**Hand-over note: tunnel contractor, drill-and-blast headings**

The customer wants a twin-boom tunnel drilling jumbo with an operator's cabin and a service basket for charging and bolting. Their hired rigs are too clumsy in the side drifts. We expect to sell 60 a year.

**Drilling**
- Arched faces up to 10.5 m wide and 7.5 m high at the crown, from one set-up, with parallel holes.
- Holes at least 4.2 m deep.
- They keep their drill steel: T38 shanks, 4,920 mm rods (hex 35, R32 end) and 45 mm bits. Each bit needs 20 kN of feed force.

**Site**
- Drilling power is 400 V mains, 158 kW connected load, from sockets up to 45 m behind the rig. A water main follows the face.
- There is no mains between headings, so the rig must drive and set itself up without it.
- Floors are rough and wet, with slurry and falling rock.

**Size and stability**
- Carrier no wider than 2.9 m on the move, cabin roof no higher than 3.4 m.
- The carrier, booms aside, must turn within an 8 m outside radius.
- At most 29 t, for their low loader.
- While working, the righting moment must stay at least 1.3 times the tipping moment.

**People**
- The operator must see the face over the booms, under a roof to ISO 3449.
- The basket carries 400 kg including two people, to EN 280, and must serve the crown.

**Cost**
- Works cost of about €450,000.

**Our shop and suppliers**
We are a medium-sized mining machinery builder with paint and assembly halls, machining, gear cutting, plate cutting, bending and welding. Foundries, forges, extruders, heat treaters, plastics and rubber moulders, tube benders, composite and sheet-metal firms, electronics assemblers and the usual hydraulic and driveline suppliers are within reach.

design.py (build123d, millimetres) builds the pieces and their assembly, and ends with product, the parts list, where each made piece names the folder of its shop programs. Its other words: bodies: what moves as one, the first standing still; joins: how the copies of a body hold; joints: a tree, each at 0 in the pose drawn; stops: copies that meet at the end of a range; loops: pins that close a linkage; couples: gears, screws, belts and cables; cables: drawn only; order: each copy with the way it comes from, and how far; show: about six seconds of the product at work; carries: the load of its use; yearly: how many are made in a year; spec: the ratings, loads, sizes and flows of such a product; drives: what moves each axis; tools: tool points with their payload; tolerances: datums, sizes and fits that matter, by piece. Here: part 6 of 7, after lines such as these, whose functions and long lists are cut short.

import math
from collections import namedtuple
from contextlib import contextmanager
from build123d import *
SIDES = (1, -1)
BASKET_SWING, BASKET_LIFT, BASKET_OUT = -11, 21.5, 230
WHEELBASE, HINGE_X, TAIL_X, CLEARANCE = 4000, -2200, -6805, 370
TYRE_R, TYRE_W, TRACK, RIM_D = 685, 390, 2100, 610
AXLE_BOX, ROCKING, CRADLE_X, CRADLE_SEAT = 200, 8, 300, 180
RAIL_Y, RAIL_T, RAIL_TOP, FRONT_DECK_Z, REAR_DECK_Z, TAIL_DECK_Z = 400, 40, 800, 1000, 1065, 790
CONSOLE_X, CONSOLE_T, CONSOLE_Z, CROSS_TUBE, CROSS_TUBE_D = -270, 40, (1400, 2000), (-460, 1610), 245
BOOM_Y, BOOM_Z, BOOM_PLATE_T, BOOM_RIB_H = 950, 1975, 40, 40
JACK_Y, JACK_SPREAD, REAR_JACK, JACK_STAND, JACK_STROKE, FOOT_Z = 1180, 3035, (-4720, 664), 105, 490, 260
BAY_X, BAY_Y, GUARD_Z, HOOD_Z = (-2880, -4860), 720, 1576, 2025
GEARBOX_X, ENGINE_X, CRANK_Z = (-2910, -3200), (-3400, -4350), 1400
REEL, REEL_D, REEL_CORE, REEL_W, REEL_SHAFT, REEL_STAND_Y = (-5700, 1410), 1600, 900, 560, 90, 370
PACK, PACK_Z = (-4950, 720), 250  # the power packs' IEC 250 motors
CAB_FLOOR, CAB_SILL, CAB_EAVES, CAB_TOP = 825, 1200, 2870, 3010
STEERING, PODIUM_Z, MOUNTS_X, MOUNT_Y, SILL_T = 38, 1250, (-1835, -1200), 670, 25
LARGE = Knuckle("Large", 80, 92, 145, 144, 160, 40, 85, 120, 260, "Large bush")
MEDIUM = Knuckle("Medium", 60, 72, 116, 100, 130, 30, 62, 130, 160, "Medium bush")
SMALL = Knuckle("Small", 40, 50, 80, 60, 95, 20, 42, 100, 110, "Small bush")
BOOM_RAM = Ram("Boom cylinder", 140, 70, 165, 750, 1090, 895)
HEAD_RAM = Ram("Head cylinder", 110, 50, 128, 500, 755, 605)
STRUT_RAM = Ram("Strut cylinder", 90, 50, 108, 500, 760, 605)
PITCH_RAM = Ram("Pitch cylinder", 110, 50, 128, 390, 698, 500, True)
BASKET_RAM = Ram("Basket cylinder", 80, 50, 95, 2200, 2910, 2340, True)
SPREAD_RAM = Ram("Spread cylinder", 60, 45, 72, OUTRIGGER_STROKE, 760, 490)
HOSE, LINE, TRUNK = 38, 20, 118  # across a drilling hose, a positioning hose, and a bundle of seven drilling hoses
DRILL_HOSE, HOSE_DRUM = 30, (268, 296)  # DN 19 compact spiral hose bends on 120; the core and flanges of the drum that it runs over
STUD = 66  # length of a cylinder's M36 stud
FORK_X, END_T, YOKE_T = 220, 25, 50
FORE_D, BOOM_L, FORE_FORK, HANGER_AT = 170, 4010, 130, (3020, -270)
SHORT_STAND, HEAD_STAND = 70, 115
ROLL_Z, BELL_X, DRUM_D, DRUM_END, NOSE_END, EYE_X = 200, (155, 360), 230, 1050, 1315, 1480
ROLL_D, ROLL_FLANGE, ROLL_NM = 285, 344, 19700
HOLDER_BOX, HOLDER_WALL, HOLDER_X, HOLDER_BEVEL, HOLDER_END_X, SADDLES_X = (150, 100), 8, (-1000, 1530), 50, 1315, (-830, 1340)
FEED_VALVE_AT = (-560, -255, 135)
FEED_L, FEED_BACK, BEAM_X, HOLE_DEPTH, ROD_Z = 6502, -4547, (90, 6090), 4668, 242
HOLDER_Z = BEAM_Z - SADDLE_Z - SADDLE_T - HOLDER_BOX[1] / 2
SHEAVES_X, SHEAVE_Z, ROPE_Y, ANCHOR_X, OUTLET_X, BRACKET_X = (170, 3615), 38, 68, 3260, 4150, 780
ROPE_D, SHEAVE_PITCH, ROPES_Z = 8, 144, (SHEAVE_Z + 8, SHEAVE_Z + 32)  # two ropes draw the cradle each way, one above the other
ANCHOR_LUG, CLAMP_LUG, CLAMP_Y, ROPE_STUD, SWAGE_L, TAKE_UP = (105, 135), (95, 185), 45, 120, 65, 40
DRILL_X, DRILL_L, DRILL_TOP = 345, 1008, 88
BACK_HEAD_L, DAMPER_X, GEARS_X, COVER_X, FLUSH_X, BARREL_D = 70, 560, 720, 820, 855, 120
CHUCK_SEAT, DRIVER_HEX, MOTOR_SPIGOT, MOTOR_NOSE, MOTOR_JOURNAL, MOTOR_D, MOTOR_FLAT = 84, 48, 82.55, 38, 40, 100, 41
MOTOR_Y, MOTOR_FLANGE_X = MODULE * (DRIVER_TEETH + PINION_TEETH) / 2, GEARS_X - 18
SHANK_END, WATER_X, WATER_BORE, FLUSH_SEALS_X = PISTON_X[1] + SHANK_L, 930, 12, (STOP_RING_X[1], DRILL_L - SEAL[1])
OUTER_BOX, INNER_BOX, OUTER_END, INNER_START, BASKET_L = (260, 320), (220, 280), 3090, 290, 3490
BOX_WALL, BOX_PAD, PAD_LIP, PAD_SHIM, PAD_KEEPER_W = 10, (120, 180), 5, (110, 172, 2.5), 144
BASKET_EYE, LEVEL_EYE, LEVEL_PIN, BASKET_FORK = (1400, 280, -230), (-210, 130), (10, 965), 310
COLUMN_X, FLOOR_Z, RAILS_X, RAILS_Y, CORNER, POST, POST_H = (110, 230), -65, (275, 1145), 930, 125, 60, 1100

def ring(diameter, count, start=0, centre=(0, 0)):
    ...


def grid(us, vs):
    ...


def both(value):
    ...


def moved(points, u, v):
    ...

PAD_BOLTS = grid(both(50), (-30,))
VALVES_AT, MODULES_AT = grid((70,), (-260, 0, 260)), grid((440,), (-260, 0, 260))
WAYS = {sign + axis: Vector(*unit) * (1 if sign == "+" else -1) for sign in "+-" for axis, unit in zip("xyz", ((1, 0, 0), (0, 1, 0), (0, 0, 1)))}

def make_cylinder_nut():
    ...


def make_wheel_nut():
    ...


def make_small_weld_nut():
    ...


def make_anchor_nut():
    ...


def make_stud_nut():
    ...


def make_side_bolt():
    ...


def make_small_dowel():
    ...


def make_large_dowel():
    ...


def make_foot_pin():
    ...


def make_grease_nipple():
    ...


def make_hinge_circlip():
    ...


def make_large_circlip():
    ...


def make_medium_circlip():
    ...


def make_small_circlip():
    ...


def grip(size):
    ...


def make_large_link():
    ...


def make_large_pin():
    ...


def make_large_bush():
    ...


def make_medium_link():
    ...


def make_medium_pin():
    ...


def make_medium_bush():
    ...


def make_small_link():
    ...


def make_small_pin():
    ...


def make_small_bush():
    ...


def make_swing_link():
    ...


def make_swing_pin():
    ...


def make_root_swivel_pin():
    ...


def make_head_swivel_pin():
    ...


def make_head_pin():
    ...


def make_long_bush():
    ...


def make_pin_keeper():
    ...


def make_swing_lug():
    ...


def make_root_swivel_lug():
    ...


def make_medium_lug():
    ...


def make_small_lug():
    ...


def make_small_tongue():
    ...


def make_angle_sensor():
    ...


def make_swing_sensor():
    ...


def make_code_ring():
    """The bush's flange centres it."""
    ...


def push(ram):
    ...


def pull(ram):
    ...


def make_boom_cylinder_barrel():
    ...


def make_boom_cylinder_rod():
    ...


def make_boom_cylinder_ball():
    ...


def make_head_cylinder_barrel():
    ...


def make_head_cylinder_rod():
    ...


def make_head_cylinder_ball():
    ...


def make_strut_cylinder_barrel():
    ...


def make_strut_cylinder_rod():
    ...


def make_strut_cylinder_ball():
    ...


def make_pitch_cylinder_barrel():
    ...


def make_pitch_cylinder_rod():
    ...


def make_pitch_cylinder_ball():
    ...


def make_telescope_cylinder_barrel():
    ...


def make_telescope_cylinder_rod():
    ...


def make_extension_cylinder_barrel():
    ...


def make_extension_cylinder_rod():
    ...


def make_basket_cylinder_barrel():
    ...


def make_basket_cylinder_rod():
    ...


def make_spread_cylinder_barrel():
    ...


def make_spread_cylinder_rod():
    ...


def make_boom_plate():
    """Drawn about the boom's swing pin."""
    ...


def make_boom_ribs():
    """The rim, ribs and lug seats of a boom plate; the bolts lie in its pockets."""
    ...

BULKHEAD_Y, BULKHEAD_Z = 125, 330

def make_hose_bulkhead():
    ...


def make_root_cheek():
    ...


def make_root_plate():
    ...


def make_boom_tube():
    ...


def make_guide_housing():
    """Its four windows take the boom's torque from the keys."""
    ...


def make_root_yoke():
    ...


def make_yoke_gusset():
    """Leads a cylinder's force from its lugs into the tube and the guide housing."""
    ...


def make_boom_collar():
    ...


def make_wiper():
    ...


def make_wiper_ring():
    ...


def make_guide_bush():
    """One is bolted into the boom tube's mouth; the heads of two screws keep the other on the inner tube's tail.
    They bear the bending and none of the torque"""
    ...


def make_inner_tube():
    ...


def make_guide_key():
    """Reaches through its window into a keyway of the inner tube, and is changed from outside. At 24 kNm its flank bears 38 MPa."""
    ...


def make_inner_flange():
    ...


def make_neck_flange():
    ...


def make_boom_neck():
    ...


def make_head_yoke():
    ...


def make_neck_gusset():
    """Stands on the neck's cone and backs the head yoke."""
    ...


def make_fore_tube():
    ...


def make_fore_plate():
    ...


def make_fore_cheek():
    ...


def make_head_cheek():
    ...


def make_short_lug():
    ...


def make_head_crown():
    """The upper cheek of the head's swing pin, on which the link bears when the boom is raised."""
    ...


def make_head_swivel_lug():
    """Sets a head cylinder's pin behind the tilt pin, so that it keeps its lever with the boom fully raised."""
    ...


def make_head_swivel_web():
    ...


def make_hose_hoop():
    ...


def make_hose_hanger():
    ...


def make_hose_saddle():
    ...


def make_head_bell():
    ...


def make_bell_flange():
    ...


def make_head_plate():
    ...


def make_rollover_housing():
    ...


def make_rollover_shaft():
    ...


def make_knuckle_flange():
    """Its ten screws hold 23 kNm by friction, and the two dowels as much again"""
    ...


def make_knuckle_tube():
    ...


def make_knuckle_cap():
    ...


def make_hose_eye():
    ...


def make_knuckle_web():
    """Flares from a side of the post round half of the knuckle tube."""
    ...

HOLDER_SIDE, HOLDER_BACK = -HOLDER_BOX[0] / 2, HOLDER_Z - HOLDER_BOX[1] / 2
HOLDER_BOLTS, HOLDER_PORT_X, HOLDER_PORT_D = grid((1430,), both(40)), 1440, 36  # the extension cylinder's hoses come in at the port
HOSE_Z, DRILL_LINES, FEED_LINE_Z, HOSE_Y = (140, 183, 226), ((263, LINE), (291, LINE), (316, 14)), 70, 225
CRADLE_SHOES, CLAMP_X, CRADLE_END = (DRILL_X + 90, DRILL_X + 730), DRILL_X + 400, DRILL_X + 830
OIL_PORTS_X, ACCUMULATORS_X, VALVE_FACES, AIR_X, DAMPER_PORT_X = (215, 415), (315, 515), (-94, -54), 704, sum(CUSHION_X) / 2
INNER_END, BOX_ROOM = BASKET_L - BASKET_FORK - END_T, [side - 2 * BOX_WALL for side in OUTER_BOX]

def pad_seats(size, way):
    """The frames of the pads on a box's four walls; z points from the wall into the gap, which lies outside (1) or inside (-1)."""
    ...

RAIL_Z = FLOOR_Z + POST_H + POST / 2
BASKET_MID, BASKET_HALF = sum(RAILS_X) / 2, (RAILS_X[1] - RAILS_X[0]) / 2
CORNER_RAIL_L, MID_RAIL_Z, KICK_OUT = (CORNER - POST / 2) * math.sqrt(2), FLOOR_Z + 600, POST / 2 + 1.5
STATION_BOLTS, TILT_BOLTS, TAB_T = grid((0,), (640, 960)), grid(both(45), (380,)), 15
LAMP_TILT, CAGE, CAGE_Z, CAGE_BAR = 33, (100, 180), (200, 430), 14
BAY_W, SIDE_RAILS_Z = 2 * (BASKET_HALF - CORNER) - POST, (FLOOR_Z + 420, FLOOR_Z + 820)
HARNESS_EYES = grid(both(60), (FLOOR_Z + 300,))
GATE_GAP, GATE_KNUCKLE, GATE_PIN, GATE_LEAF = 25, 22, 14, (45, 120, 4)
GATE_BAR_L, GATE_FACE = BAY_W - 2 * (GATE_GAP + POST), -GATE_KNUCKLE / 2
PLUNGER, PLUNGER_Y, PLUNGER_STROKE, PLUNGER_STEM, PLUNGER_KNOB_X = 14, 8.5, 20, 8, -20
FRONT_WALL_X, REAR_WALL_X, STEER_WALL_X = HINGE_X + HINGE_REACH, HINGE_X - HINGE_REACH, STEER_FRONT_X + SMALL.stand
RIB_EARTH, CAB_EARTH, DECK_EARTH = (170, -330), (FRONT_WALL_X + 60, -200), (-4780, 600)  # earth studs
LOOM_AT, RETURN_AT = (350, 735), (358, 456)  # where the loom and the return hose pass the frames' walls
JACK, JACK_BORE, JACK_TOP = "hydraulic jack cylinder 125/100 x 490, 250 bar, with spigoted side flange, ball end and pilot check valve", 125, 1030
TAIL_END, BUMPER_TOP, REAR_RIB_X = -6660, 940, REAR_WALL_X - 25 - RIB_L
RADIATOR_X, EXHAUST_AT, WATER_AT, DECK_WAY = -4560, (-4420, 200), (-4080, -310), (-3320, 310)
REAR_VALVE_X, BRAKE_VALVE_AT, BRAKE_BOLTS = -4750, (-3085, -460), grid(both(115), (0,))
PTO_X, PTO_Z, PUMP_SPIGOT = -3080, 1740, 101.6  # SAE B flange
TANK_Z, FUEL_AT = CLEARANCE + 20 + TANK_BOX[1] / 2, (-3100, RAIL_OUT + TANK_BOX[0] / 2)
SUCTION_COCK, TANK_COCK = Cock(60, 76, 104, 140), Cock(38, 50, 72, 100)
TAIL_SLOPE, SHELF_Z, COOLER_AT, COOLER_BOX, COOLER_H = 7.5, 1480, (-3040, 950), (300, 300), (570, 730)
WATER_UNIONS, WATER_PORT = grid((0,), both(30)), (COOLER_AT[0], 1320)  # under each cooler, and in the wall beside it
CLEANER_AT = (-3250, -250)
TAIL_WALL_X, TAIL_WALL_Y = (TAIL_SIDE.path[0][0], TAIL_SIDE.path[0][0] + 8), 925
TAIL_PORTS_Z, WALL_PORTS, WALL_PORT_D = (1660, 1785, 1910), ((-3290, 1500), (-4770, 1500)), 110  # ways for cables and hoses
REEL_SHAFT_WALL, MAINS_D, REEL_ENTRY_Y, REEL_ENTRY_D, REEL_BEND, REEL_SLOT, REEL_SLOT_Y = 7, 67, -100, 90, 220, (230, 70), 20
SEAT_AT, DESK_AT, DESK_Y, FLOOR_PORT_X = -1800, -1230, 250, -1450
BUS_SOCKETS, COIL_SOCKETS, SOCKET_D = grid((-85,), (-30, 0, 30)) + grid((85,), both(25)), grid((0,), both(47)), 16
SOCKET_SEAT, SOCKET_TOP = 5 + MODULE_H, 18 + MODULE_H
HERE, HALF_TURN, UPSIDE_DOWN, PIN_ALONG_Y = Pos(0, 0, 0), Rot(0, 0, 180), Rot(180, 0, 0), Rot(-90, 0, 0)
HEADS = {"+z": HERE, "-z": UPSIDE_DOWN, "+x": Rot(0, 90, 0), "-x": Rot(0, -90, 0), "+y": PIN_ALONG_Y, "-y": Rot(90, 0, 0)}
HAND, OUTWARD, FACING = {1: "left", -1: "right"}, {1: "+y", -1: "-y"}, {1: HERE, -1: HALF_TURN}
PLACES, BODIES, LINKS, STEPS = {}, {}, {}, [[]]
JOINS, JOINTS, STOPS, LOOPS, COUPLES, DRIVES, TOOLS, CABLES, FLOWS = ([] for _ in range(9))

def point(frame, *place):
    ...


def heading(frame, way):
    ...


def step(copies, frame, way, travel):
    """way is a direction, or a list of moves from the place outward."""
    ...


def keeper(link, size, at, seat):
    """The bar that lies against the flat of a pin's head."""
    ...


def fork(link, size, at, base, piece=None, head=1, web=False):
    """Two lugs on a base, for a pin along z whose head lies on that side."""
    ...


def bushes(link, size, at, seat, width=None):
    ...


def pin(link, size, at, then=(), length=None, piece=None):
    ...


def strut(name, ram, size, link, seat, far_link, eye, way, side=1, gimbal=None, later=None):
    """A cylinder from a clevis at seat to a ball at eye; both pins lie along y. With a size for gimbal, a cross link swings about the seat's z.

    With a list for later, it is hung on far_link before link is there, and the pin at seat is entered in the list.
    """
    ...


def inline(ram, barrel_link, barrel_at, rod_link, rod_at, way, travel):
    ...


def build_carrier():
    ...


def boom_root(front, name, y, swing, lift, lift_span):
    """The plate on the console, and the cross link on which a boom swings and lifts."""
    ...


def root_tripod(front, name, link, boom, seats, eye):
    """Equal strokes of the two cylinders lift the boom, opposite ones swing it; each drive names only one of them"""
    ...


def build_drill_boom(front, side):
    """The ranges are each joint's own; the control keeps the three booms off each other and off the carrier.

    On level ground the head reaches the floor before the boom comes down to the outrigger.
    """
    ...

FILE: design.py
def hang_gate(basket, hinge_post, shut_post, front_rail):
    """Its hinges swing it shut against the stop, where it latches; open, it meets the front middle rail. Hinges and latch are stitch welded, and greased after painting."""
    name, axis = "basket gate", Pos(BASKET_MID + (BAY_W - GATE_GAP) / 2, POST / 2 - GATE_FACE - RAILS_Y, 0)
    jamb = axis * Pos(GATE_GAP / 2 - BAY_W, GATE_FACE, SIDE_RAILS_Z[1])
    level, stile_x, rounding = SIDE_RAILS_Z[1] + (POST - GATE_BAR_L) / 2, (GATE_BAR_L + POST) / 2, 6
    middle = Pos((GATE_GAP - BAY_W) / 2, GATE_FACE - POST / 2, level)
    room, edge = RAILS_X[1] - POST / 2 - axis.position.X - rounding, Vector(1.5 * GATE_GAP - BAY_W + rounding, GATE_FACE - rounding)
    opened = round(90 + math.degrees(math.asin(room / edge.length) + math.atan(edge.Y / edge.X)), 2)
    stop = basket.put("Gate stop", jamb, "-y", weld=shut_post)
    latch = [basket.copy("Gate latch case", jamb, weld=shut_post), "Gate latch plunger-1"]
    knob = Pos(PLUNGER_KNOB_X, PLUNGER_Y, 0)
    plunger = basket.slide(name + " latch", jamb * knob, "-x", 0, (0, PLUNGER_STROKE), holds_by=latch)
    plunger.copy("Gate latch plunger", knob.inverse())
    gate = basket.hinge(name, axis, "-z", 0, (0, opened), holds_by=[latch[1], "Gate bar-1"], after={plunger.axis: PLUNGER_STROKE})
    with gate.group(name, "+y", 100):
        shutting = gate.put("Gate bar", middle * Pos(-stile_x, 0, 0))
        rails = [gate.put("Gate bar", middle * Pos(0, 0, z) * HEADS["+x"], weld=shutting) for z in both((GATE_BAR_L - POST) / 2)]
        hanging = gate.put("Gate bar", middle * Pos(stile_x, 0, 0), "+x", weld=rails)
    for z in both((GATE_BAR_L - GATE_LEAF[1]) / 2 - 15):
        at = Pos(0, 0, level + z)
        step([basket.copy("Gate hinge pin", axis * at, weld=hinge_post), gate.copy("Gate hinge socket", at, weld=hanging)], gate.frame, "+y", 100)
    step(latch, gate.frame, "+y", 100)
    STOPS.extend({"joint": gate.axis, "at": at, "between": [shutting, other]} for at, other in ((0, stop), (opened, front_rail)))
    STOPS.extend({"joint": plunger.axis, "at": at, "between": latch[::-1]} for at in (0, PLUNGER_STROKE))


def weld_basket(basket):
    column = basket.put("Basket column")
    for y, z in HARNESS_EYES:
        basket.put("Harness eye", Pos(COLUMN_X[1], y, z), "+x", weld=column)
    eyes = [basket.put(piece, at * HALF_TURN * PIN_ALONG_Y, "+x", weld=column) for piece, at in (("Basket tongue", HERE), ("Small tongue", Pos(LEVEL_PIN[0], 0, LEVEL_PIN[1])))]
    middle, reach_x, reach_y = Pos(BASKET_MID, 0, 0), BASKET_HALF - CORNER, RAILS_Y - CORNER
    floor = basket.put("Basket floor", middle, weld=basket.put("Floor beam", way="+x", weld=column))
    feet = grid(both(BASKET_HALF), both(reach_y)) + grid(both(reach_x), both(RAILS_Y))
    posts = {(x, y): basket.put("Basket post", middle * Pos(x, y, FLOOR_Z + POST_H / 2), weld=floor) for x, y in feet}
    front_rail, _ = [basket.put("Long rail", middle * Pos(x, 0, MID_RAIL_Z) * PIN_ALONG_Y, "+x", weld=[posts[x, v] for v in both(reach_y)]) for x in both(-BASKET_HALF)]
    for z in SIDE_RAILS_Z:
        basket.put("Side rail", middle * Pos(0, RAILS_Y, z) * HEADS["+x"], "+y", weld=[posts[u, RAILS_Y] for u in both(reach_x)])
    for u, v in grid(SIDES, SIDES):
        at = middle * Pos(u * (BASKET_HALF + reach_x + POST / 2) / 2, v * (RAILS_Y + reach_y + POST / 2) / 2, MID_RAIL_Z) * Rot(0, 0, math.degrees(math.atan2(-u, v)))
        basket.put("Corner rail", at, "+y", weld=[posts[u * BASKET_HALF, v * reach_y], posts[u * reach_x, v * RAILS_Y]])
    basket.put("Kick board", middle * HALF_TURN, "+y", 800, weld=[floor, basket.put("Kick board", middle, "+y", 800, weld=floor)])
    round_about, rails = sorted(feet, key=lambda foot: math.atan2(foot[1], foot[0])), []
    for k, (a, b) in enumerate(zip(round_about[-1:] + round_about, round_about)):
        at = middle * Pos((a[0] + b[0]) / 2, (a[1] + b[1]) / 2, RAIL_Z) * Rot(0, 0, 90 + 45 * k)
        rails.append(basket.put(("Long", "Corner", "Side", "Corner")[k % 4] + " top rail", at, weld=[posts[a], posts[b]]))
    stubs = [basket.put("Rail stub", Pos(RAILS_X[1], side * reach_y, RAIL_Z + POST / 2 + 60), weld=rails[4]) for side in SIDES]
    basket.put("Long rail", Pos(RAILS_X[1], 0, RAIL_Z + 75) * PIN_ALONG_Y, "+x", weld=stubs)
    basket.put("Control hood", weld=rails[0])
    basket.put("Lamp tab", BASKET_LAMP * HALF_TURN, "+x", weld=posts[-reach_x, RAILS_Y])
    hang_gate(basket, posts[reach_x, -RAILS_Y], posts[-reach_x, -RAILS_Y], front_rail)
    return floor, eyes


BASKET_LAMP = Pos(RAILS_X[0] + CORNER - POST / 2 - 110, RAILS_Y, 640) * Rot(LAMP_TILT, 0, 0)


def fit_box_pads(link, end, size, way):
    """Four pads slide in from a box's end, each on its shim; those in the mouth are changed with the telescope in place."""
    for seat in pad_seats(size, way):
        at = end * seat
        with link.group(f"box pad {len(PLACES.get('Box pad', ())) + 1}", "+x", BOX_PAD[0] + END_T + 5, at):
            link.put("Box pad", at)
            link.put("Pad shim", at, "-z", 10)
        link.put("Pad keeper", at, "+x", 20)
        link.bolts("M12x30", "+x", END_T + 10, PAD_BOLTS, at)


def build_basket_boom(front):
    """The valve driver levels the basket by its inclinometer, and stops the lift if the floor leans 3 degrees or the two channels differ.
    From the three booms' sensors it also stops any move outward that leaves the righting moment under 1.5 times the tipping one:
    with feeds parallel it is 1.75 at the least; with both feeds run out crosswise to one side, the basket swings no further than straight ahead.
    It stops such moves too when a sensor's two channels differ.
    """
    link, boom, seats = boom_root(front, "basket", 0, BASKET_SWING, BASKET_LIFT, (-15, 60))
    inner = boom.slide("basket telescope", HERE, "+x", BASKET_OUT, (0, BASKET_RAM.stroke))
    wrist = Pos(BASKET_L, 0, 0)
    eye, top = wrist * Pos(LEVEL_EYE[0], 0, LEVEL_EYE[1]), Pos(LEVEL_PIN[0], 0, LEVEL_PIN[1])
    basket = inner.hinge("basket levelling", wrist, "-y", -BASKET_LIFT, (-60, 15))
    with boom.group("basket boom", "+x", 400):
        with boom.group("outer box"):
            shell = boom.put("Outer box")
            yoke = boom.put("Box yoke", way="+x", travel=1600, weld=shell)
            boom.put("Box collar", way="+x", weld=shell)
            fork(boom, LARGE, HALF_TURN * PIN_ALONG_Y, boom.put("Box root", way="-x", weld=shell), "Root cheek", -1)
            for side, turn in zip(SIDES, (HERE, UPSIDE_DOWN)):
                boom.put("Box gusset", Pos(0, 0, -125) * turn, "+y", weld=[shell, yoke])
                fork(boom, MEDIUM, Pos(BASKET_EYE[0], side * BASKET_EYE[1], BASKET_EYE[2]) * HALF_TURN * PIN_ALONG_Y, yoke, head=-side)
        bottom = Pos(FORK_X + END_T, 0, 0)
        inner.driven(inline(BASKET_RAM, boom, bottom, inner, bottom, "+x", 3000), push(BASKET_RAM), 200)
        boom.fasten("Cylinder nut", "-x", FORK_X)
        with inner.group("basket telescope", "+x", 3000):
            with inner.group("inner box"):
                core = inner.put("Inner box")
                inner.put("Box tail", way="-x", weld=core)
                plate = inner.put("Box head", way="+x", weld=core)
                fork(inner, SMALL, eye * PIN_ALONG_Y, plate)
                cheeks = [inner.put("Basket cheek", wrist * Pos(0, y, 0), "+x", weld=plate) for y in both((grip(MEDIUM) - MEDIUM.lug) / 2)]
                keeper(inner, MEDIUM, wrist * PIN_ALONG_Y, cheeks[1])
            fit_box_pads(inner, Pos(INNER_START, 0, 0) * HALF_TURN, INNER_BOX, 1)
        fit_box_pads(boom, Pos(OUTER_END, 0, 0), BOX_ROOM, -1)
        inner.fasten("Cylinder nut", "+x", INNER_END + END_T)
    root_tripod(front, "basket", link, boom, seats, BASKET_EYE)
    pins = []
    basket.driven(strut("basket level", STRUT_RAM, SMALL, basket, top, inner, eye * HALF_TURN, "+x", -1, later=pins), -pull(STRUT_RAM) * LEVEL_EYE[0] / 1000, 12)
    with basket.group("basket", (1, 0, 0.6), 500):
        with basket.group("basket weldment"):
            floor, eyes = weld_basket(basket)
        bushes(basket, MEDIUM, PIN_ALONG_Y, eyes[0], MEDIUM.width - 10)
        bushes(basket, SMALL, top * PIN_ALONG_Y, eyes[1], SMALL.width - 10)
        basket.put("Basket station", way="+x")
        basket.bolts("M10x20", "+x", COLUMN_X[1] + 8, STATION_BOLTS)
        basket.put("Inclinometer", way="+x")
        basket.bolts("M6x25", "+x", COLUMN_X[1] + 6, TILT_BOLTS, kind="Cap screw")
        basket.put("Basket lamp", BASKET_LAMP * Pos(0, 0, -TAB_T) * UPSIDE_DOWN)
    pin(inner, MEDIUM, wrist * PIN_ALONG_Y)
    pin(*pins[0])
    TOOLS.append({"on": floor, "at": point(basket.frame, BASKET_MID, 0, FLOOR_Z), "payload_kg": 400})
    return boom, inner, basket


FRONT, REAR = build_carrier()
DRILL_BOOMS = {side: build_drill_boom(FRONT, side) for side in SIDES}
BASKET_BOOM = build_basket_boom(FRONT)


# ---------------------------------------------------------------- hoses, ropes and cables

RUBBER, DUSTY, LEAD = "black rubber", "#8d8480 rubber", 8
WATER, TANK_LINE, HINGE_BOW = 30, 28, 260
SUCTION, PRESSURE, RETURN = 78, 40, 44  # bores of 63, 25 and 32: a power pack's 180 l/min run at 1, 6 and 3.7 m/s
Spot = namedtuple("Spot", "body place way")


def along(link, *places, side=1):
    """Spots on a link: (x, y, z) or (x, y, z, way). Side -1 mirrors them."""
    found = []
    for x, y, z, *way in places:
        u, v, w = WAYS.get(way[0], way[0]) if way else (0, 0, 0)
        found.append(Spot(link.name, Vector(point(link.frame, x, side * y, z)), Vector(heading(link.frame, (u, side * v, w))) if way else None))
    return found


def port(copy, x, y, z, way):
    """A spot on a copy, in its piece's coordinates."""
    piece, _, count = copy.rpartition("-")
    frame = PLACES[piece][int(count) - 1]
    return [Spot(next(body for body, members in BODIES.items() if copy in members), Vector(point(frame, x, y, z)), Vector(heading(frame, way)))]


def faired(spots):
    """Gives each spot that has no way that of an arc through its neighbours."""
    chords = [b.place - a.place for a, b in zip(spots, spots[1:])]
    return [spot if spot.way is not None else spot._replace(way=(a / a.length ** 2 + b / b.length ** 2).normalized())
            for spot, a, b in zip(spots, chords[:1] + chords, chords + chords[-1:])]


def strands(count, diameter, spots):
    """The lines of hoses that are bundled round a line; the seventh lies in the middle."""
    outer = min(count, 6)
    offsets, lines, beside = ring((diameter + 0.5) / math.sin(math.pi / outer), outer) + [(0, 0)], [[] for _ in range(count)], Vector(1, 0.1, 0.1)
    for spot in faired(spots):
        beside = (beside - spot.way * beside.dot(spot.way)).normalized()
        for line, (u, v) in zip(lines, offsets):
            line.append(spot._replace(place=spot.place + beside * u + spot.way.cross(beside) * v))
    return lines


def cable(diameter, spots, finish=RUBBER):
    CABLES.append({"d": diameter, "finish": finish, "through": [[s.body, [round(v, 1) for v in s.place], [round(v, 4) for v in s.way]] for s in faired(spots)]})


def pair(spots, diameter):
    cable(diameter, spots)


def sensed_pair(spots):
    """A twin hose, and beside it the lead of the cylinder's stroke sensor."""
    hoses, lead = strands(2, 11, spots)
    pair(hoses, 14)
    cable(LEAD, lead)


def backward(spots):
    return [spot._replace(way=None if spot.way is None else -spot.way) for spot in spots[::-1]]


def plug(copy):
    return port(copy, 0, 0, 16, "-z")


def lamp_socket(number):
    return port(f"Work lamp-{number}", -45, 0, 95, "+x")


def terminal(side, socket):
    """Up from a valve driver's socket: five for the bus, then two for the coils."""
    x, y = moved(BUS_SOCKETS + COIL_SOCKETS, *MODULES_AT[side + 1])[socket]
    return along(FRONT, (x, y, FRONT_DECK_Z + SOCKET_TOP, "+z"))


def to_bundle(side, socket):
    """A bus lead from a valve driver, between the valve banks and under the console."""
    y = (side or 1) * (110 + 15 * socket * abs(side))
    return terminal(side, socket) + along(FRONT, (230, y, 1240), (-330, y, 1260, "-x"))


def from_cabin(side, x, y):
    """From under the driving column (1) or the desk (-1), down through the cabin's floor."""
    return along(FRONT, (DESK_AT + x, side * DESK_Y + y, PODIUM_Z, "-z"), (FLOOR_PORT_X + x, y, CAB_FLOOR, "-z"))


VALVE_X, VALVE_Y, VALVE_TOP = VALVES_AT[2][0], VALVES_AT[2][1], FRONT_DECK_Z + 150
VALVE_BACK, BULKHEAD_X, COOLER_BACK = VALVE_X - 150, CONSOLE_X + BOOM_PLATE_T - 20, COOLER_AT[0] - COOLER_BOX[1] / 2


def through_bulkhead(y):
    return along(FRONT, (BULKHEAD_X, y, BOOM_Z + BULKHEAD_Z, "+x"))


def behind_console(side, y, z):
    return along(FRONT, (VALVE_BACK, y, z, "-x"), (-420, y, z + 40), (-648, y, 1500, "+z"), (-648, y, 1750, "+z"), side=side)


def pipe_root(name, side):
    """A boom's tripod, telescope and angle sensors; the telescope cylinder is fed and read through its stud."""
    boom, y, valve = LINKS[name + " lift link"], side * BOOM_Y, side * VALVE_Y
    slack = [(-800, -side * 110, -490), (-520, -side * 50, -470), (-420, 0, -300), (-590, 0, -165)]  # for full lift and swing
    for hand in SIDES:
        rise = along(FRONT, (VALVE_X + 60 + 30 * hand, valve, VALVE_TOP, "+z"), (VALVE_X + 130 + 30 * hand, valve + 30 * (side + hand), 1310))
        pair(rise + along(LINKS[f"{name} root {HAND[hand]} stroke link"], *slack, (65 - BOOM_RAM.barrel, 0, -BOOM_RAM.outside / 2, (-1, 0, 1))), 16)
    for socket, (_, row) in enumerate(COIL_SOCKETS, len(BUS_SOCKETS)):
        cable(10, terminal(side, socket) + along(FRONT, (370, valve + 1.2 * row, FRONT_DECK_Z + 125, "-x"), (VALVE_X + 150, valve + row, FRONT_DECK_Z + 60, "-x")))
    inboard = -side or 1
    rise = along(FRONT, (VALVE_X - 30, valve, VALVE_TOP, "+z"), (VALVE_X - 30, valve + 10 * side, 1260), (VALVE_X, y + inboard * 400, 1550), (VALVE_X + 40, y + inboard * 300, 2100))
    pair(rise + along(boom, (130, inboard * 80, 230), (115, 0, 70), (FORK_X + END_T - STUD, 0, 0, "+x")), 14)
    swing = LINKS[name + " swing link"].sensor
    riser = along(FRONT, (300, valve - 30, 1260), (200, y + inboard * 430, 1420), (40, y + inboard * 380, 1900), (-110, y + inboard * 110, 2250))
    cable(LEAD, terminal(side, 0) + riser + plug(swing))
    cable(LEAD, backward(plug(swing)) + along(FRONT, (-130, y - 110, 2250), (20, y - 250, 2080)) + plug(boom.sensor))
    cable(LEAD, backward(plug(boom.sensor)) + along(boom, (90, -175, 90), (110, -70, 160), (120, -20, 60), (FORK_X + END_T - STUD, -12, 0, "+x")))


def pipe_head(side):
    """Three pairs for the head's cylinders and the rollover, round the sensors' lead."""
    boom, inner, head = DRILL_BOOMS[side][:3]
    line = (behind_console(side, VALVE_Y - 65, 1100) + along(FRONT, (-620, 450, 2200), (-450, 860, 2300), side=side) + through_bulkhead(side * BOOM_Y)
            + along(boom, (300, 330, 200), (800, 440, -650), (1080, 450, -1190), (1280, 450, -1300), (1470, 430, -1100), (1560, 380, -250), (1640, 290, 190), (2000, 30, 205), side=side)
            + along(inner, (2750, 0, 250), (3000, 0, 300, "+x")))
    cable(3 * LINE, line)
    hoses = [strand[-1:] for strand in strands(6, LINE, line)]
    ends = [along(LINKS[f"{HAND[side]} head {hand} stroke link"], (x + 70, 0, 160), (x, 0, HEAD_RAM.outside / 2, "-z")) for hand in HAND.values() for x in (-200, -260)]
    over = along(inner, (3400, 0, 235, "+x"))
    ends += [over + along(head, (-530, y - 110, 330), (-230, y - 440, 390), (130, y - 330, 470), (390, y - 50, 480), (x, 0, ROLL_Z + ROLL_D / 2, "-z")) for x, y in ((480, 12), (560, -12))]
    for hose, end in zip(hoses, ends):
        cable(LINE, hose + end)
    cable(LEAD, to_bundle(side, 1) + faired(line)[2:] + over + along(inner, (3700, 40, 130), (3800, 175, 70), (3900, 185, 15)) + plug(inner.sensor))
    cable(LEAD, port(inner.sensor, 0, 0, 16, "+z") + along(inner, (4050, 190, 60)) + along(head, (-130, 60, 150), (-10, 20, 215)) + plug(head.sensor))
    cable(LEAD, backward(plug(head.sensor)) + along(head, (HEAD_STAND, 0, ROLL_Z, "+x"), (BELL_X[1] - 200, 0, ROLL_Z, "+x")))


# The loops that hang from the head, as (x, z) in its frame
DRILL_LOOP = {1: [(1380, -230), (1400, -700), (1400, -1150), (1590, -1400), (1850, -1000), (1880, -200)],
              -1: [(1420, -240), (1560, -560), (1610, -1020), (1950, -1330), (2330, -970), (2330, -200)]}
VALVE_LOOP = {1: [(1760, -60), (1480, -560), (1630, -890), (1900, -620), (2030, -50)], -1: [(1780, -60), (1700, -660), (1890, -890), (2080, -660), (2070, -50)]}
# Over the drill, and down into the ports for water, percussion pressure and return, both sides of the rotation motor, and oil mist
OVER_DRILL = [[(300, 205, 160), (700, 220, 340), (850, 120, 430)], [(110, 150, 290), (270, 30, 390)], [(120, 90, 400)],
              [(200, 150, 350), (500, 30, 350)], [(200, 125, 370), (450, 20, 372)], [(200, 100, 385), (590, 10, 400)]]
DRILL_PORTS = [(WATER_X, 0, 53), *[(x, VALVE_FACES[0] + 17, 30) for x in ACCUMULATORS_X[::-1]], *[(GEARS_X - back, MOTOR_Y, MOTOR_FLAT) for back in (60, 100)], (AIR_X, 0, BARREL_D / 2)]


def pipe_feed(side):
    """Seven hoses hang under the boom: three go on to the drill over the hose drum, four to the feed valve.

    Those four bring pressure, return, oil mist and, in a guard hose, 24 V with CAN.
    The rotation lines and the oil mist leave that valve, which backs the feed off when the rod jams, and go over the drum too.
    """
    boom, inner, head, roll, holder, beam, runner, cradle = DRILL_BOOMS[side]
    under = (along(boom, (450, 170, 280), (1170, 225, 60, "+x"), (1520, 225, 80, "+x"), (1790, 290, -250), (1830, 240, -820), (2060, 200, -1070), (2310, 130, -800), (2520, 40, -370), side=side)
             + along(inner, (HANGER_AT[0], 0, HANGER_AT[1], "+x"), (3750, 0, -350)) + along(head, (250, 0, -530), (750, 0, -460), (1080, 0, -230)))
    drum, face = SHEAVES_X[0], FEED_VALVE_AT[0] + 105
    to_valve = (along(head, (1340, 0, -10)) + along(roll, (EYE_X - 30, 0, 0)) + along(head, (1630, 0, 305), (1790, 0, 170), *[(x, 0, z) for x, z in VALVE_LOOP[side]])
                + along(holder, (800, -440, 290), (480, -290, 280), (0, -245, 225), (-270, -235, 100), (face, -230, 62, "-x"), side=side))
    trunk = strands(7, HOSE, behind_console(side, VALVE_Y + 30, 1085) + along(FRONT, (-610, 600, 2130), side=side) + through_bulkhead(side * (BOOM_Y + BULKHEAD_Y)) + under)
    *ends, guard = strands(4, HOSE, to_valve)
    for hose, end in zip(trunk[3:], ends):
        cable(HOSE, hose + end)
    cable(HOSE, trunk[6][2:] + guard)
    cable(12, to_bundle(side, 2) + trunk[6][2:] + guard)
    # Spiral guards wrap the bundle under the fore boom, and the bottom of the loop to the feed valve
    cable(TRUNK + 4, trunk[6][-5:-1])
    cable(2.6 * HOSE, faired(to_valve)[5:8], "#b4aaa4 rubber")

    def to_drill(k, z, diameter):
        (x, y, seat), wrap = DRILL_PORTS[k], (HOSE_DRUM[0] + diameter) / 2 + 1
        return (along(beam, (OUTLET_X + 290, -HOSE_Y - 250, z), (OUTLET_X + 20, -HOSE_Y, z, "-x"), (ANCHOR_X - 20, -HOSE_Y, z, "-x"), side=side)
                + along(runner, (drum + 450, -HOSE_Y + 15, z), *[(drum + u, -v, z, (-v, -u, 0)) for u, v in ring(2 * wrap, 8, 90)[:5]], side=side)
                + along(cradle, (DRILL_X - 30, 175, z, "+x"), *[(DRILL_X + u, *place) for u, *place in OVER_DRILL[k]], side=side)
                + along(cradle, (DRILL_X + x, y, ROD_Z + seat, (1, -0.3 * side * (y * side < 0), -2.5) if k else "-z")))

    for k, z in enumerate(HOSE_Z):
        loop = [(1800 + (x - 1800) * (1 - 0.1 * k), -(50 + 12 * k) * step_on, drop * (1 - 0.06 * k)) for step_on, (x, drop) in enumerate(DRILL_LOOP[side], 1)]
        cable(DRILL_HOSE, trunk[k] + along(head, *loop, side=side) + to_drill(k, z, DRILL_HOSE), DUSTY if k == 1 else RUBBER)

    def from_valve(y, z):
        return along(holder, (face, y, z, "+x"), (-270, y - 10, z + 45), (0, y - 45, z + 165), side=side)

    for k, (z, diameter) in enumerate(DRILL_LINES):
        slack = [(x + 25 * k, y - 25 * k, height + 25 * k) for x, y, height in ((440, -560, 380), (590, -1080, 500), (850, -1160, 580))]
        cable(diameter, from_valve(-297, 30 + 28 * k) + along(holder, *slack, side=side) + to_drill(k + len(HOSE_Z), z, diameter))
    cable(14, along(cradle, *[(DRILL_X + x, y, ROD_Z + z, way) for x, y, z, way in ((440, VALVE_FACES[0] + 17, 30, "+z"), (540, -30, 125, "+x"), (DAMPER_PORT_X, 0, BARREL_D / 2, "-z"))]))
    sensed_pair(from_valve(-325, 25) + along(LINKS[f"{HAND[side]} pitch stroke link"], (-130, side * 170, 110), (-250, side * PITCH_RAM.outside / 2, 0, OUTWARD[-side])))
    sensed_pair(along(holder, (face, -182, 105, "+x"), (-150, -110, 175), (200, -95, 190, "+x"), (1240, -105, 188), (1375, -135, 220), (HOLDER_PORT_X, HOLDER_SIDE, HOLDER_Z, "+y"),
                      (HOLDER_END_X + STUD, 0, HOLDER_Z, "-x"), side=side))
    sensed_pair(from_valve(-325, 85) + along(holder, (420, -560, 330), (560, -1050, 400), (800, -1130, 440), side=side)
                + along(beam, (OUTLET_X + 230, -480, FEED_LINE_Z), *[(x, -HOSE_Y, FEED_LINE_Z, "-x") for x in (OUTLET_X + 20, ANCHOR_X - 20, 60)], (-70, -110, 30), (BEAM_X[0] - 56, 0, 0, "+x"), side=side))
    bend = SHEAVE_PITCH / 2
    for (sheave, way), z in grid(zip(SHEAVES_X, (-1, 1)), ROPES_Z):
        cable(ROPE_D, along(beam, (ANCHOR_X + way * (ANCHOR_LUG[1] + TAKE_UP + SWAGE_L), -ROPE_Y, z, (way, 0, 0)), side=side)
              + along(runner, (sheave, -bend, z, (way, 0, 0)), (sheave + way * bend, 0, z, "+y"), (sheave, bend, z, (-way, 0, 0)), side=side)
              + along(cradle, (CLAMP_X + way * (CLAMP_LUG[1] + SWAGE_L), ROPE_Y, z, (-way, 0, 0)), side=side), "steel")

def pipe_basket():
    boom, inner, basket = BASKET_BOOM
    line = (behind_console(1, 0, 1100) + along(FRONT, (-560, 0, 2230)) + through_bulkhead(0)
            + along(boom, (500, 0, 240), (1540, 0, 235, "+x"), (2050, 170, 200), (2020, 230, -750), (2200, 230, -1200), (2600, 240, -800))
            + along(inner, (2950, 220, 150), (3170, 190, 420, "+x")))
    cable(2.2 * LINE, line)
    first, second, lead = strands(3, LINE, line)
    for hose, x in ((first, -420), (second, -560)):
        cable(LINE, hose[-1:] + along(LINKS["basket level stroke link"], (x, STRUT_RAM.outside / 2, 0, "-y")))
    cable(12, to_bundle(0, 1) + lead[2:] + along(basket, (-330, 190, 720), (-170, 170, 900), (60, 150, 830), (COLUMN_X[1] + 8, 135, 800, "+x")))
    cable(LEAD, along(basket, (COLUMN_X[1] + 22, 0, TILT_BOLTS[0][1] + 45, "+z"), (COLUMN_X[1] + 7, 20, 535, "+z"), (COLUMN_X[1] + 30, 45, 670, "+z")))
    cable(LEAD, along(basket, (COLUMN_X[1] + 150, 170, 740, "+y"), (350, 500, 600), (335, RAILS_Y - 130, 600), (335, RAILS_Y - 50, 620)) + port("Basket lamp-1", 30, 55, 20, "-y"))


def oil_port(piece, number):
    return port(f"{piece}-{number}", 0, 0, (SUCTION_COCK if piece == "Suction cock" else TANK_COCK).length, "+z")


def across_hinge(side, y, z, bow):
    """Forward through the three walls at the steering hinge, with a bow for its slack."""
    return (along(REAR, (REAR_WALL_X - 45, y, z, "+x"), (REAR_WALL_X + 15, y, z, "+x"), side=side)
            + along(FRONT, (HINGE_X, y + bow, z), (FRONT_WALL_X - 15, y, z, "+x"), (STEER_WALL_X + 45, y, z, "+x"), side=side))


def pack_branch(side):
    """From the second outlet behind a power pack's check valves, forward under its pressure hose."""
    return along(REAR, (-6055, PACK[1], 1125, "+z"), (-5960, 580, 1214), (-5700, 445, 1164, "+x"), (-4900, 440, 1164, "+x"), side=side)


def from_cooler(side, end):
    """Down from the front (1) or rear (-1) water union under an oil cooler, and in through the wheel wall."""
    (x, z), step_x = WATER_PORT, end * WATER_UNIONS[1][1]
    return along(REAR, (x + step_x, COOLER_AT[1], SHELF_Z - 30, "-z"), (x + step_x, BAY_Y + 90, z + 10, "-y"), (x + step_x, BAY_Y, z + 10, "-y"), side=side)


def pipe_water(to_front):
    """The flushing water: tail - booster - right oil cooler - left oil cooler - valve banks - drills. 100 kW warm its 130 l/min by 11 K."""
    z = REAR_DECK_Z + 65
    cable(HOSE, along(REAR, (TAIL_END + 20, -330, 660, "+x"), (-4900, -330, 700, "+x"), (-4400, -320, 900), (*WATER_AT, REAR_DECK_Z, "+z"), (-4070, -450, 1200), (-3870, -570, z, "+x")))
    cable(WATER, along(REAR, (-3530, -570, z, "+x"), (-3350, -620, 1240), (-3180, -612, 1345, "+x")) + backward(from_cooler(-1, -1)))
    cable(WATER, from_cooler(-1, 1) + along(REAR, (-2975, -570, 1440), (-2950, -300, 1920), (-2950, 300, 1920), (-2975, 570, 1440)) + backward(from_cooler(1, 1)))
    cable(WATER, from_cooler(1, -1) + along(REAR, (-3100, 480, 1280), (-3230, 230, 1160), (-3250, -30, 1130, "-y"), (-3262, -250, 1185)) + to_front)


def pipe_carrier(side):
    """On each side: suction, pressure and return, and the control cable or the flushing water."""
    def rear(*places):
        return along(REAR, *places, side=side)

    def front(*places):
        return along(FRONT, *places, side=side)

    (x, y), number = DECK_WAY, 1 + (side < 0)
    (cooler_x, wall_z), (battery_x, _) = WALL_PORTS
    pressure, second = strands(2, 35, rear((x + 20, y + 20, REAR_DECK_Z, "-z"), (-3100, 350, 800)) + across_hinge(side, *LOOM_AT, HINGE_BOW)
                               + front((-650, 270, 800), (-380, VALVE_Y - 55, 985), (VALVE_BACK, VALVE_Y - 55, 1055, "+x")))
    cable(PRESSURE, rear((-6100, PACK[1], 1125, "+z"), (-5980, 580, 1250), (-5700, 445, 1200, "+x"), (-4900, 440, 1200), (-4500, 440, 1200), (-3600, 410, 1260)) + pressure)
    cable(RETURN, rear((COOLER_BACK, COOLER_AT[1] + 100, 1570, "-x"), (cooler_x - 20, 900, 1510), (cooler_x, BAY_Y, wall_z - 27, "-y"), (x - 20, 400, 1370), (x - 45, y - 20, REAR_DECK_Z, "-z"), (-3150, 330, 580))
          + across_hinge(side, *RETURN_AT, HINGE_BOW) + front((-680, 320, 600), (-400, 290, 950), (VALVE_BACK, VALVE_Y + 55, 1045, "+x")))
    if side > 0:
        cable(22, rear((-4420, 1120, 1680, "-x"), (battery_x + 20, 900, 1550), (battery_x, BAY_Y, wall_z + 30, "-y"), (-4560, 450, 1420), (-3560, 400, 1330)) + second[:-3]
              + front((-900, 200, 700), (-1000, 20, 655), (STEER_WALL_X, 0, 655, "-x")) + backward(from_cabin(-1, 0, 0)))
        cable(LEAD, backward(second[:1]) + rear((-3250, 330, 1330), (-3100, 235, CRANK_Z, "-y")))
        cable(LEAD, backward(second[:1]) + rear((-3400, 330, 1400), (-3520, 235, 1450, "-y")))
    else:
        pipe_water(second)
        cable(25, rear((BRAKE_VALVE_AT[0] - 90, 440, REAR_DECK_Z + 85, "-x")) + backward(pack_branch(side)))
    pair(front((VALVE_X + 150, VALVE_Y + 80, 1130, "+x"), (480, 400, 1240), (610, 690, 1140), (710, 790, 870), (740, 950, 920), (830, 1080, 1170)) + port(f"Jack barrel-{number}", 0, 0, JACK_TOP, "-z"), 14)
    pair(front((VALVE_X + 150, VALVE_Y - 80, 1130, "+x"), (760, 260, 1170)) + port(f"Spread cylinder barrel-{number}", 150, 0, SPREAD_RAM.outside / 2, "-z"), 14)
    wall, (low, middle, high) = TAIL_WALL_X[0], TAIL_PORTS_Z
    box = rear((PACK[0] - 300, PACK[1], TAIL_DECK_Z + PACK_Z + 340, "-z"))
    inlet = rear((-5480, 900, 1640), (-5820, 850, 1400), (-5900, 780, 1144, (0, -1, -1.7)))
    if side > 0:
        cable(36, rear((-4420, TAIL_WALL_Y, low, "-x"), (wall, TAIL_WALL_Y, low, "-x")) + box)
        cable(SUCTION, oil_port("Suction cock", 2) + rear((wall, -TAIL_WALL_Y, middle, "-x"), (-5090, -680, 1870, "+y"), (-5025, -280, 1925, "+y"), (-5025, 400, 1925, "+y")) + inlet)
    else:
        cable(36, rear((-4420, -TAIL_WALL_Y, high, "-x"), (wall + 15, -TAIL_WALL_Y, high, "-x"), (-4965, -780, 1880, "+y"), (-4940, -300, 1840, "+y"), (-4940, 350, 1840, "+y")) + box)
        cable(SUCTION, oil_port("Suction cock", 1) + rear((wall, TAIL_WALL_Y, low, "-x")) + inlet)
    mast = from_cabin(-1, 20, side * 22) + front((STEER_WALL_X, 25, 665, "+x"), (-760, 200, 900), (-690, 480, 1300), (-700, 775, 1850), (-700, 775, 2500, "+z"))
    cable(LEAD, mast + port(f"Flood lamp-{number}", -90, 0, -280, "+x"))
    cable(LEAD, mast + front((-680, 760, 2760), (-590, 600, 2850)) + port(f"Work lamp-{2 + number}", 0, -side * 80, 95, OUTWARD[side]))
    outer, inner = (4, 3)[::side]

    def from_desk(x, z):
        return from_cabin(-1, x, side * 37) + front((STEER_WALL_X, 76, z + 600, "+x"), (-650, 120, z + 830), (-380, 143, z + 990), (-100, 146, z + 1030, "+x"), (200, 146, z + 1040, "+x"))

    cable(10, from_desk(9, 0) + front((340, 150, 1090), (460, 230, 1170)) + backward(terminal(side, outer)))
    cable(LEAD, from_desk(24, 14) + front((310, 170, 1150), (400, 330, 1200), (450, 440, 1200), (470, 540, 1080)) + lamp_socket(4 + number))
    cable(LEAD, terminal(0, outer) + front((525, VALVE_Y / 2, FRONT_DECK_Z + 115, "+y")) + backward(terminal(side, inner)))


def pipe_driving():
    """The diesel's oil: tank - carrier pump - brake valve - driving column - steering cylinders and both axles' brakes, and back the same way
    to the brake valve, whose tank line ends at the tank's fourth cock.
    """
    (x, y), (wall_x, wall_z), top = BRAKE_VALVE_AT, WALL_PORTS[0], REAR_DECK_Z + 110
    cable(48, oil_port("Tank cock", 3) + along(REAR, (wall_x + 20, -840, 1570), (wall_x + 23, -BAY_Y, wall_z + 12, "+y"), (PTO_X - 200, -55, PTO_Z, "+y")))
    cable(TANK_LINE, along(REAR, (x + 55, y - 85, top - 25, "-y"), (WATER_PORT[0], -BAY_Y, WATER_PORT[1] - 25, (0, -1, 0.5)), (-3120, -900, 1290), (-3210, -1120, 1420), (-3260, -1175, 1580))
          + backward(oil_port("Tank cock", 4)))
    pair(along(REAR, (PTO_X - 70, -55, PTO_Z, "-y"), (x - 30, -340, 1600), (x, y + 60, top, "-z")), 25)
    for side in SIDES:
        down = along(REAR, (x - 90, y + 50, top - 60 + 12 * side, "-x"), (DECK_WAY[0] + 30 + 12 * side, 45 - DECK_WAY[1], REAR_DECK_Z - 15, "-z"), (-3120, -240, 760 + 12 * side), (-2850, -190, 600 + 12 * side))
        under = along(REAR, (-2690, -60, 490)) * (side > 0)
        pair(down + under + across_hinge(side, 62, 530, 60)[:-1] + along(FRONT, (-1600, side * 62, 620)) + backward(from_cabin(1, -32, side * 14)), LINE)
        pair(from_cabin(1, -8, side * 38) + along(FRONT, (FLOOR_PORT_X - 20, side * 150, 730, (0, side, 0))) + along(LINKS[f"{HAND[side]} steering stroke link"], (-200, STRUT_RAM.outside / 2, 0, "-y")), 14)
    pair(from_cabin(1, 38, -12) + along(FRONT, (STEER_WALL_X, -55, 650, "+x"), (-700, -200, 680), (-AXLE_BOX / 2, -300, TYRE_R, "+x")), 12)
    pair(from_cabin(1, 38, 12) + along(FRONT, (-1550, -40, 690)) + backward(across_hinge(-1, 60, 645, 60)[:-1]) + along(REAR, (-2850, -250, 680))
         + along(LINKS["rear axle rocking link"], (700, -250, 130), (AXLE_BOX / 2 + 320, -300, 270), (0, -300, 200, "-z")), 12)


def pipe_rear_valve():
    """It draws on the left power pack or on the diesel's pump, whichever runs, and its tank line ends at the tank's fifth cock."""
    x, z, (port_x, port_z) = REAR_VALVE_X, REAR_DECK_Z + 60, WALL_PORTS[1]
    cable(25, pack_branch(1) + along(REAR, (x - 50, 150, z, "-y")))
    cable(TANK_LINE, along(REAR, (x + 30, -150, z + 60, "-y"), (x + 25, -340, 1320), (port_x - 22, -BAY_Y, port_z + 20, "-y"), (-4795, -950, 1550), (-4770, -1075, 1670)) + backward(oil_port("Tank cock", 5)))
    pair(along(REAR, (BRAKE_VALVE_AT[0] - 90, BRAKE_VALVE_AT[1] - 20, z - 20, "-x"), (-3480, -420, z - 10, "-x"), (-4580, -430, z, "-x"), (x, -150, z, "+y")), 25)
    cable(12, along(REAR, (-4420, 980, 1610, "-x"), (port_x + 40, 860, port_z + 10), (port_x + 30, BAY_Y, port_z + 20, "-y"), (x, 330, 1330), (x, 150, z + 60, "-y")))
    for side in SIDES:
        pair(along(REAR, (x - 95, 60, z, "-x"), (-4910, 200, 1070), (-4905, 480, 960), (REAR_JACK[0] - 40, REAR_JACK[1] - 67, 950, (1, 1.7, 0)), side=side), 14)
        pair(along(REAR, (x + 60, 150, z + 50, "+y"), (-4640, 400, 1270), (-4400, 450, 1320), (-4050, 470, 1330), (-3875 if side > 0 else -3775, 570, 1300, "+x"), side=side), 14)
    pair(along(REAR, (x - 95, -120, z + 50, "-x"), (-4895, -250, 1190), (-5000, -400, 1300), (-5350, -560, 1420), (REEL[0] + 80, -660, REEL[1], "-x")), 14)


def wire_supply():
    """Slip ring, batteries and the desk's bus, and the coolers' return to the tank."""
    wall, middle, ((cooler_x, _), (x, z)), red = TAIL_WALL_X[0], TAIL_PORTS_Z[1], WALL_PORTS, "#b02018 rubber"
    cable(MAINS_D, along(REAR, (REEL[0], 700, REEL[1] + 110, "+z"), (-5450, 720, middle + 5), (wall, TAIL_WALL_Y, middle, "+x"), (-4420, TAIL_WALL_Y, middle, "+x")))
    plus, link = (port(f"Battery fuse-{number}", 140, 50, 285, "+z") for number in (1, 2))
    # The link between the batteries runs behind the radiator, away from the exhaust
    cable(14, link + along(REAR, (-4690, -400, 1450, "+y"), (-4690, 480, 1450, "+y")) + port("Battery-1", -140, 50, 270, "-z"))
    cable(14, port("Battery-2", 140, 50, 270, "+z") + along(REAR, (-4200, -235, 1420, "+y")))

    def from_switch(up):
        return port("Battery switch-1", 45, -50, up, "-y") + along(REAR, (x - 32, BAY_Y, z + up, "-y"))

    cable(14, from_switch(0) + along(REAR, (-4680, 620, 1510), (-4400, 640, 1490)) + backward(plus), red)
    cable(14, from_switch(22) + along(REAR, (-4660, 560, 1540), (-4300, 520, 1500), (-4150, 235, 1420, "-y")), red)
    cable(14, port("Battery switch-1", 45, 0, 50, "+z") + along(REAR, (-4420, 1050, 1650, "+x")), red)
    for lamp, side in enumerate(SIDES, 1):
        cable(LEAD, along(REAR, (-4100, 235, 1450, "+y"), (-4300, 470, 1540), (-4560, 470, 1580), (-5700, 340, 1560), (-6400, 320, 1200), (-6640, 345, 1050), side=side) + lamp_socket(lamp))
    cable(LEAD, port("Level gauge-1", 20, 0, 10, "+z") + along(REAR, (-4540, -1270, 2000), (-4700, -1050, 1600), (x, -BAY_Y, z, "+y"), (REAR_VALVE_X - 40, -300, 1330), (REAR_VALVE_X - 40, -150, 1185, "+y")))
    cable(12, from_cabin(-1, 22, 0) + along(FRONT, (STEER_WALL_X, 0, 675, "+x"), (-650, -60, 800), (-380, -125, 990), (-100, -130, 1030, "+x"), (200, -130, 1040, "+x"), (310, -20, 1160)) + backward(terminal(0, 2)))
    cable(RETURN, oil_port("Tank cock", 1) + along(REAR, (COOLER_BACK, -COOLER_AT[1] - 95, 1660, "+x")))
    crossing = [(cooler_x - 24, -BAY_Y, z + 13, "+y"), (-3400, -120, 1690, "+y"), (-3400, 120, 1690, "+y"), (cooler_x - 24, BAY_Y, z + 13, "+y")]
    cable(RETURN, oil_port("Tank cock", 2) + along(REAR, (-3270, -930, 1730), (-3310, -810, 1560), *crossing, (-3345, 850, 1560), (-3350, 940, 1720), (COOLER_BACK, COOLER_AT[1], 1820, "+x")))


def pipe_services():
    """The engine's fuel, air, coolant and exhaust; the oil mist."""
    for side in SIDES:
        x, y = FUEL_AT
        pair(along(REAR, (x, y, CLEARANCE + 40, "+z"), (x, y, REAR_DECK_Z + 20, "+z"), (-3330, 480, 1520), (-3600, 235, 1420, "-y"), side=side), 12)
        cable(45, along(REAR, (ENGINE_X[1], side * 110 - 60, 1600 + side * 230, "-x"), (RADIATOR_X + 70, side * 110 - 60, 1600 + side * 260, "-x")))
        for x in (VALVE_X - 90, VALVE_X - 30, VALVE_X + 30, VALVE_X + 90):
            cable(LINE, along(FRONT, (x, 95, FRONT_DECK_Z + 110, "+y"), (x, VALVE_Y - 95, FRONT_DECK_Z + 110, "+y"), side=side))
    cable(76, along(REAR, (*CLEANER_AT, HOOD_Z, "-z"), (ENGINE_X[0] - 200, -190, 1760, (-1, 0, -0.3))))
    # The exhaust is a 60 pipe in 15 of lagging
    cable(90, along(REAR, (ENGINE_X[1] + 200, 190, 1760, "-x"), (*EXHAUST_AT, 1480, "-z"), (*EXHAUST_AT, 900, "-z"), (-4750, EXHAUST_AT[1], 560, "-x")), "stainless steel")
    cable(14, along(REAR, (-3525, 570, 1400, "+x"), (-3330, 380, 1250), (-3290, 260, REAR_DECK_Z, "-z"), (-3100, 260, 760), (REAR_WALL_X - 45, 60, 645, "+x"), (REAR_WALL_X + 15, 60, 645, "+x"))
          + along(FRONT, (HINGE_X, 120, 645), (FRONT_WALL_X - 15, 60, 645, "+x"), (STEER_WALL_X - 20, 60, 645, "+x"), (-900, 90, 680), (-380, 170, 985), (VALVE_BACK, VALVE_Y - 80, 1120, "+x")))
    bend = [(0, REEL_ENTRY_Y + REEL_BEND * (1 - math.cos(t)), REEL_BEND * (1 - math.sin(t)), (0, math.sin(t), -math.cos(t))) for t in (0, math.pi / 4, math.pi / 2)]
    cable(MAINS_D, along(LINKS["cable reel link"], (0, REEL_ENTRY_Y, REEL_CORE / 2, "-z"), *bend, (0, REEL_STAND_Y + 120, 0, "+y")))
    (x, z), earth = WALL_PORTS[1], "#7aa818 rubber"
    cable(12, along(REAR, (-4420, 870, 1620, "-x"), (x + 15, 830, z - 10), (x + 10, BAY_Y, z - 20, "-y"), (*DECK_EARTH, REAR_DECK_Z + 7, "-z")), earth)
    cable(12, along(REAR, (REAR_RIB_X + RIB_EARTH[0], RIB_EARTH[1], RAIL_TOP + 12, "+x")) + along(FRONT, (HINGE_X - 100, -580, 880), (-2050, -260, RAIL_TOP + 12), (*CAB_EARTH, RAIL_TOP + 12, "+x")), earth)


for hand in SIDES:
    pipe_feed(hand)
    pipe_head(hand)
    pipe_root(HAND[hand], hand)
    pipe_carrier(hand)
pipe_root("basket", 0)
pipe_basket()
pipe_driving()
pipe_rear_valve()
wire_supply()
pipe_services()


def copies(name, shape):
    return [place * shape for place in PLACES[name]]


if __name__ == "__main__":
    assembly = Compound(children=[
        *copies("Cylinder nut", make_cylinder_nut()),  # Cylinder nut
        *copies("Wheel nut", make_wheel_nut()),  # Wheel nut
        *copies("Small weld nut", make_small_weld_nut()),  # Small weld nut
        *copies("Anchor nut", make_anchor_nut()),  # Anchor nut
        *copies("Stud nut", make_stud_nut()),  # Stud nut
        *copies("Side bolt", make_side_bolt()),  # Side bolt
        *copies("Small dowel", make_small_dowel()),  # Small dowel
        *copies("Large dowel", make_large_dowel()),  # Large dowel
        *copies("Foot pin", make_foot_pin()),  # Foot pin
        *copies("Grease nipple", make_grease_nipple()),  # Grease nipple
        *copies("Hinge circlip", make_hinge_circlip()),  # Hinge circlip
        *copies("Large circlip", make_large_circlip()),  # Large circlip
        *copies("Medium circlip", make_medium_circlip()),  # Medium circlip
        *copies("Small circlip", make_small_circlip()),  # Small circlip
        *copies("Large link", make_large_link()),  # Large link
        *copies("Large pin", make_large_pin()),  # Large pin
        *copies("Large bush", make_large_bush()),  # Large bush
        *copies("Medium link", make_medium_link()),  # Medium link
        *copies("Medium pin", make_medium_pin()),  # Medium pin
        *copies("Medium bush", make_medium_bush()),  # Medium bush
        *copies("Small link", make_small_link()),  # Small link
        *copies("Small pin", make_small_pin()),  # Small pin
        *copies("Small bush", make_small_bush()),  # Small bush
        *copies("Swing link", make_swing_link()),  # Swing link
        *copies("Swing pin", make_swing_pin()),  # Swing pin
        *copies("Root swivel pin", make_root_swivel_pin()),  # Root swivel pin
        *copies("Head swivel pin", make_head_swivel_pin()),  # Head swivel pin
        *copies("Head pin", make_head_pin()),  # Head pin
        *copies("Long bush", make_long_bush()),  # Long bush
        *copies("Pin keeper", make_pin_keeper()),  # Pin keeper
        *copies("Swing lug", make_swing_lug()),  # Swing lug
        *copies("Root swivel lug", make_root_swivel_lug()),  # Root swivel lug
        *copies("Medium lug", make_medium_lug()),  # Medium lug
        *copies("Small lug", make_small_lug()),  # Small lug
        *copies("Small tongue", make_small_tongue()),  # Small tongue
        *copies("Angle sensor", make_angle_sensor()),  # Angle sensor
        *copies("Swing sensor", make_swing_sensor()),  # Swing sensor
        *copies("Code ring", make_code_ring()),  # Code ring
        *copies("Boom cylinder barrel", make_boom_cylinder_barrel()),  # Boom cylinder barrel
        *copies("Boom cylinder rod", make_boom_cylinder_rod()),  # Boom cylinder rod
        *copies("Boom cylinder ball", make_boom_cylinder_ball()),  # Boom cylinder ball
        *copies("Head cylinder barrel", make_head_cylinder_barrel()),  # Head cylinder barrel
        *copies("Head cylinder rod", make_head_cylinder_rod()),  # Head cylinder rod
        *copies("Head cylinder ball", make_head_cylinder_ball()),  # Head cylinder ball
        *copies("Strut cylinder barrel", make_strut_cylinder_barrel()),  # Strut cylinder barrel
        *copies("Strut cylinder rod", make_strut_cylinder_rod()),  # Strut cylinder rod
        *copies("Strut cylinder ball", make_strut_cylinder_ball()),  # Strut cylinder ball
        *copies("Pitch cylinder barrel", make_pitch_cylinder_barrel()),  # Pitch cylinder barrel
        *copies("Pitch cylinder rod", make_pitch_cylinder_rod()),  # Pitch cylinder rod
        *copies("Pitch cylinder ball", make_pitch_cylinder_ball()),  # Pitch cylinder ball
        *copies("Telescope cylinder barrel", make_telescope_cylinder_barrel()),  # Telescope cylinder barrel
        *copies("Telescope cylinder rod", make_telescope_cylinder_rod()),  # Telescope cylinder rod
        *copies("Extension cylinder barrel", make_extension_cylinder_barrel()),  # Extension cylinder barrel
        *copies("Extension cylinder rod", make_extension_cylinder_rod()),  # Extension cylinder rod
        *copies("Basket cylinder barrel", make_basket_cylinder_barrel()),  # Basket cylinder barrel
        *copies("Basket cylinder rod", make_basket_cylinder_rod()),  # Basket cylinder rod
        *copies("Spread cylinder barrel", make_spread_cylinder_barrel()),  # Spread cylinder barrel
        *copies("Spread cylinder rod", make_spread_cylinder_rod()),  # Spread cylinder rod
        *copies("Boom plate", make_boom_plate()),  # Boom plate
        *copies("Boom ribs", make_boom_ribs()),  # Boom ribs
        *copies("Hose bulkhead", make_hose_bulkhead()),  # Hose bulkhead
        *copies("Root cheek", make_root_cheek()),  # Root cheek
        *copies("Root plate", make_root_plate()),  # Root plate
        *copies("Boom tube", make_boom_tube()),  # Boom tube
        *copies("Guide housing", make_guide_housing()),  # Guide housing
        *copies("Root yoke", make_root_yoke()),  # Root yoke
        *copies("Yoke gusset", make_yoke_gusset()),  # Yoke gusset
        *copies("Boom collar", make_boom_collar()),  # Boom collar
        *copies("Wiper", make_wiper()),  # Wiper
        *copies("Wiper ring", make_wiper_ring()),  # Wiper ring
        *copies("Guide bush", make_guide_bush()),  # Guide bush
        *copies("Inner tube", make_inner_tube()),  # Inner tube
        *copies("Guide key", make_guide_key()),  # Guide key
        *copies("Inner flange", make_inner_flange()),  # Inner flange
        *copies("Neck flange", make_neck_flange()),  # Neck flange
        *copies("Boom neck", make_boom_neck()),  # Boom neck
        *copies("Head yoke", make_head_yoke()),  # Head yoke
        *copies("Neck gusset", make_neck_gusset()),  # Neck gusset
        *copies("Fore tube", make_fore_tube()),  # Fore tube
        *copies("Fore plate", make_fore_plate()),  # Fore plate
        *copies("Fore cheek", make_fore_cheek()),  # Fore cheek
        *copies("Head cheek", make_head_cheek()),  # Head cheek
        *copies("Short lug", make_short_lug()),  # Short lug
        *copies("Head crown", make_head_crown()),  # Head crown
        *copies("Head swivel lug", make_head_swivel_lug()),  # Head swivel lug
        *copies("Head swivel web", make_head_swivel_web()),  # Head swivel web
        *copies("Hose hoop", make_hose_hoop()),  # Hose hoop
        *copies("Hose hanger", make_hose_hanger()),  # Hose hanger
        *copies("Hose saddle", make_hose_saddle()),  # Hose saddle
        *copies("Head bell", make_head_bell()),  # Head bell
        *copies("Bell flange", make_bell_flange()),  # Bell flange
        *copies("Head plate", make_head_plate()),  # Head plate
        *copies("Rollover housing", make_rollover_housing()),  # Rollover housing
        *copies("Rollover shaft", make_rollover_shaft()),  # Rollover shaft
        *copies("Knuckle flange", make_knuckle_flange()),  # Knuckle flange
        *copies("Knuckle tube", make_knuckle_tube()),  # Knuckle tube
        *copies("Knuckle cap", make_knuckle_cap()),  # Knuckle cap
        *copies("Hose eye", make_hose_eye()),  # Hose eye
        *copies("Knuckle web", make_knuckle_web()),  # Knuckle web
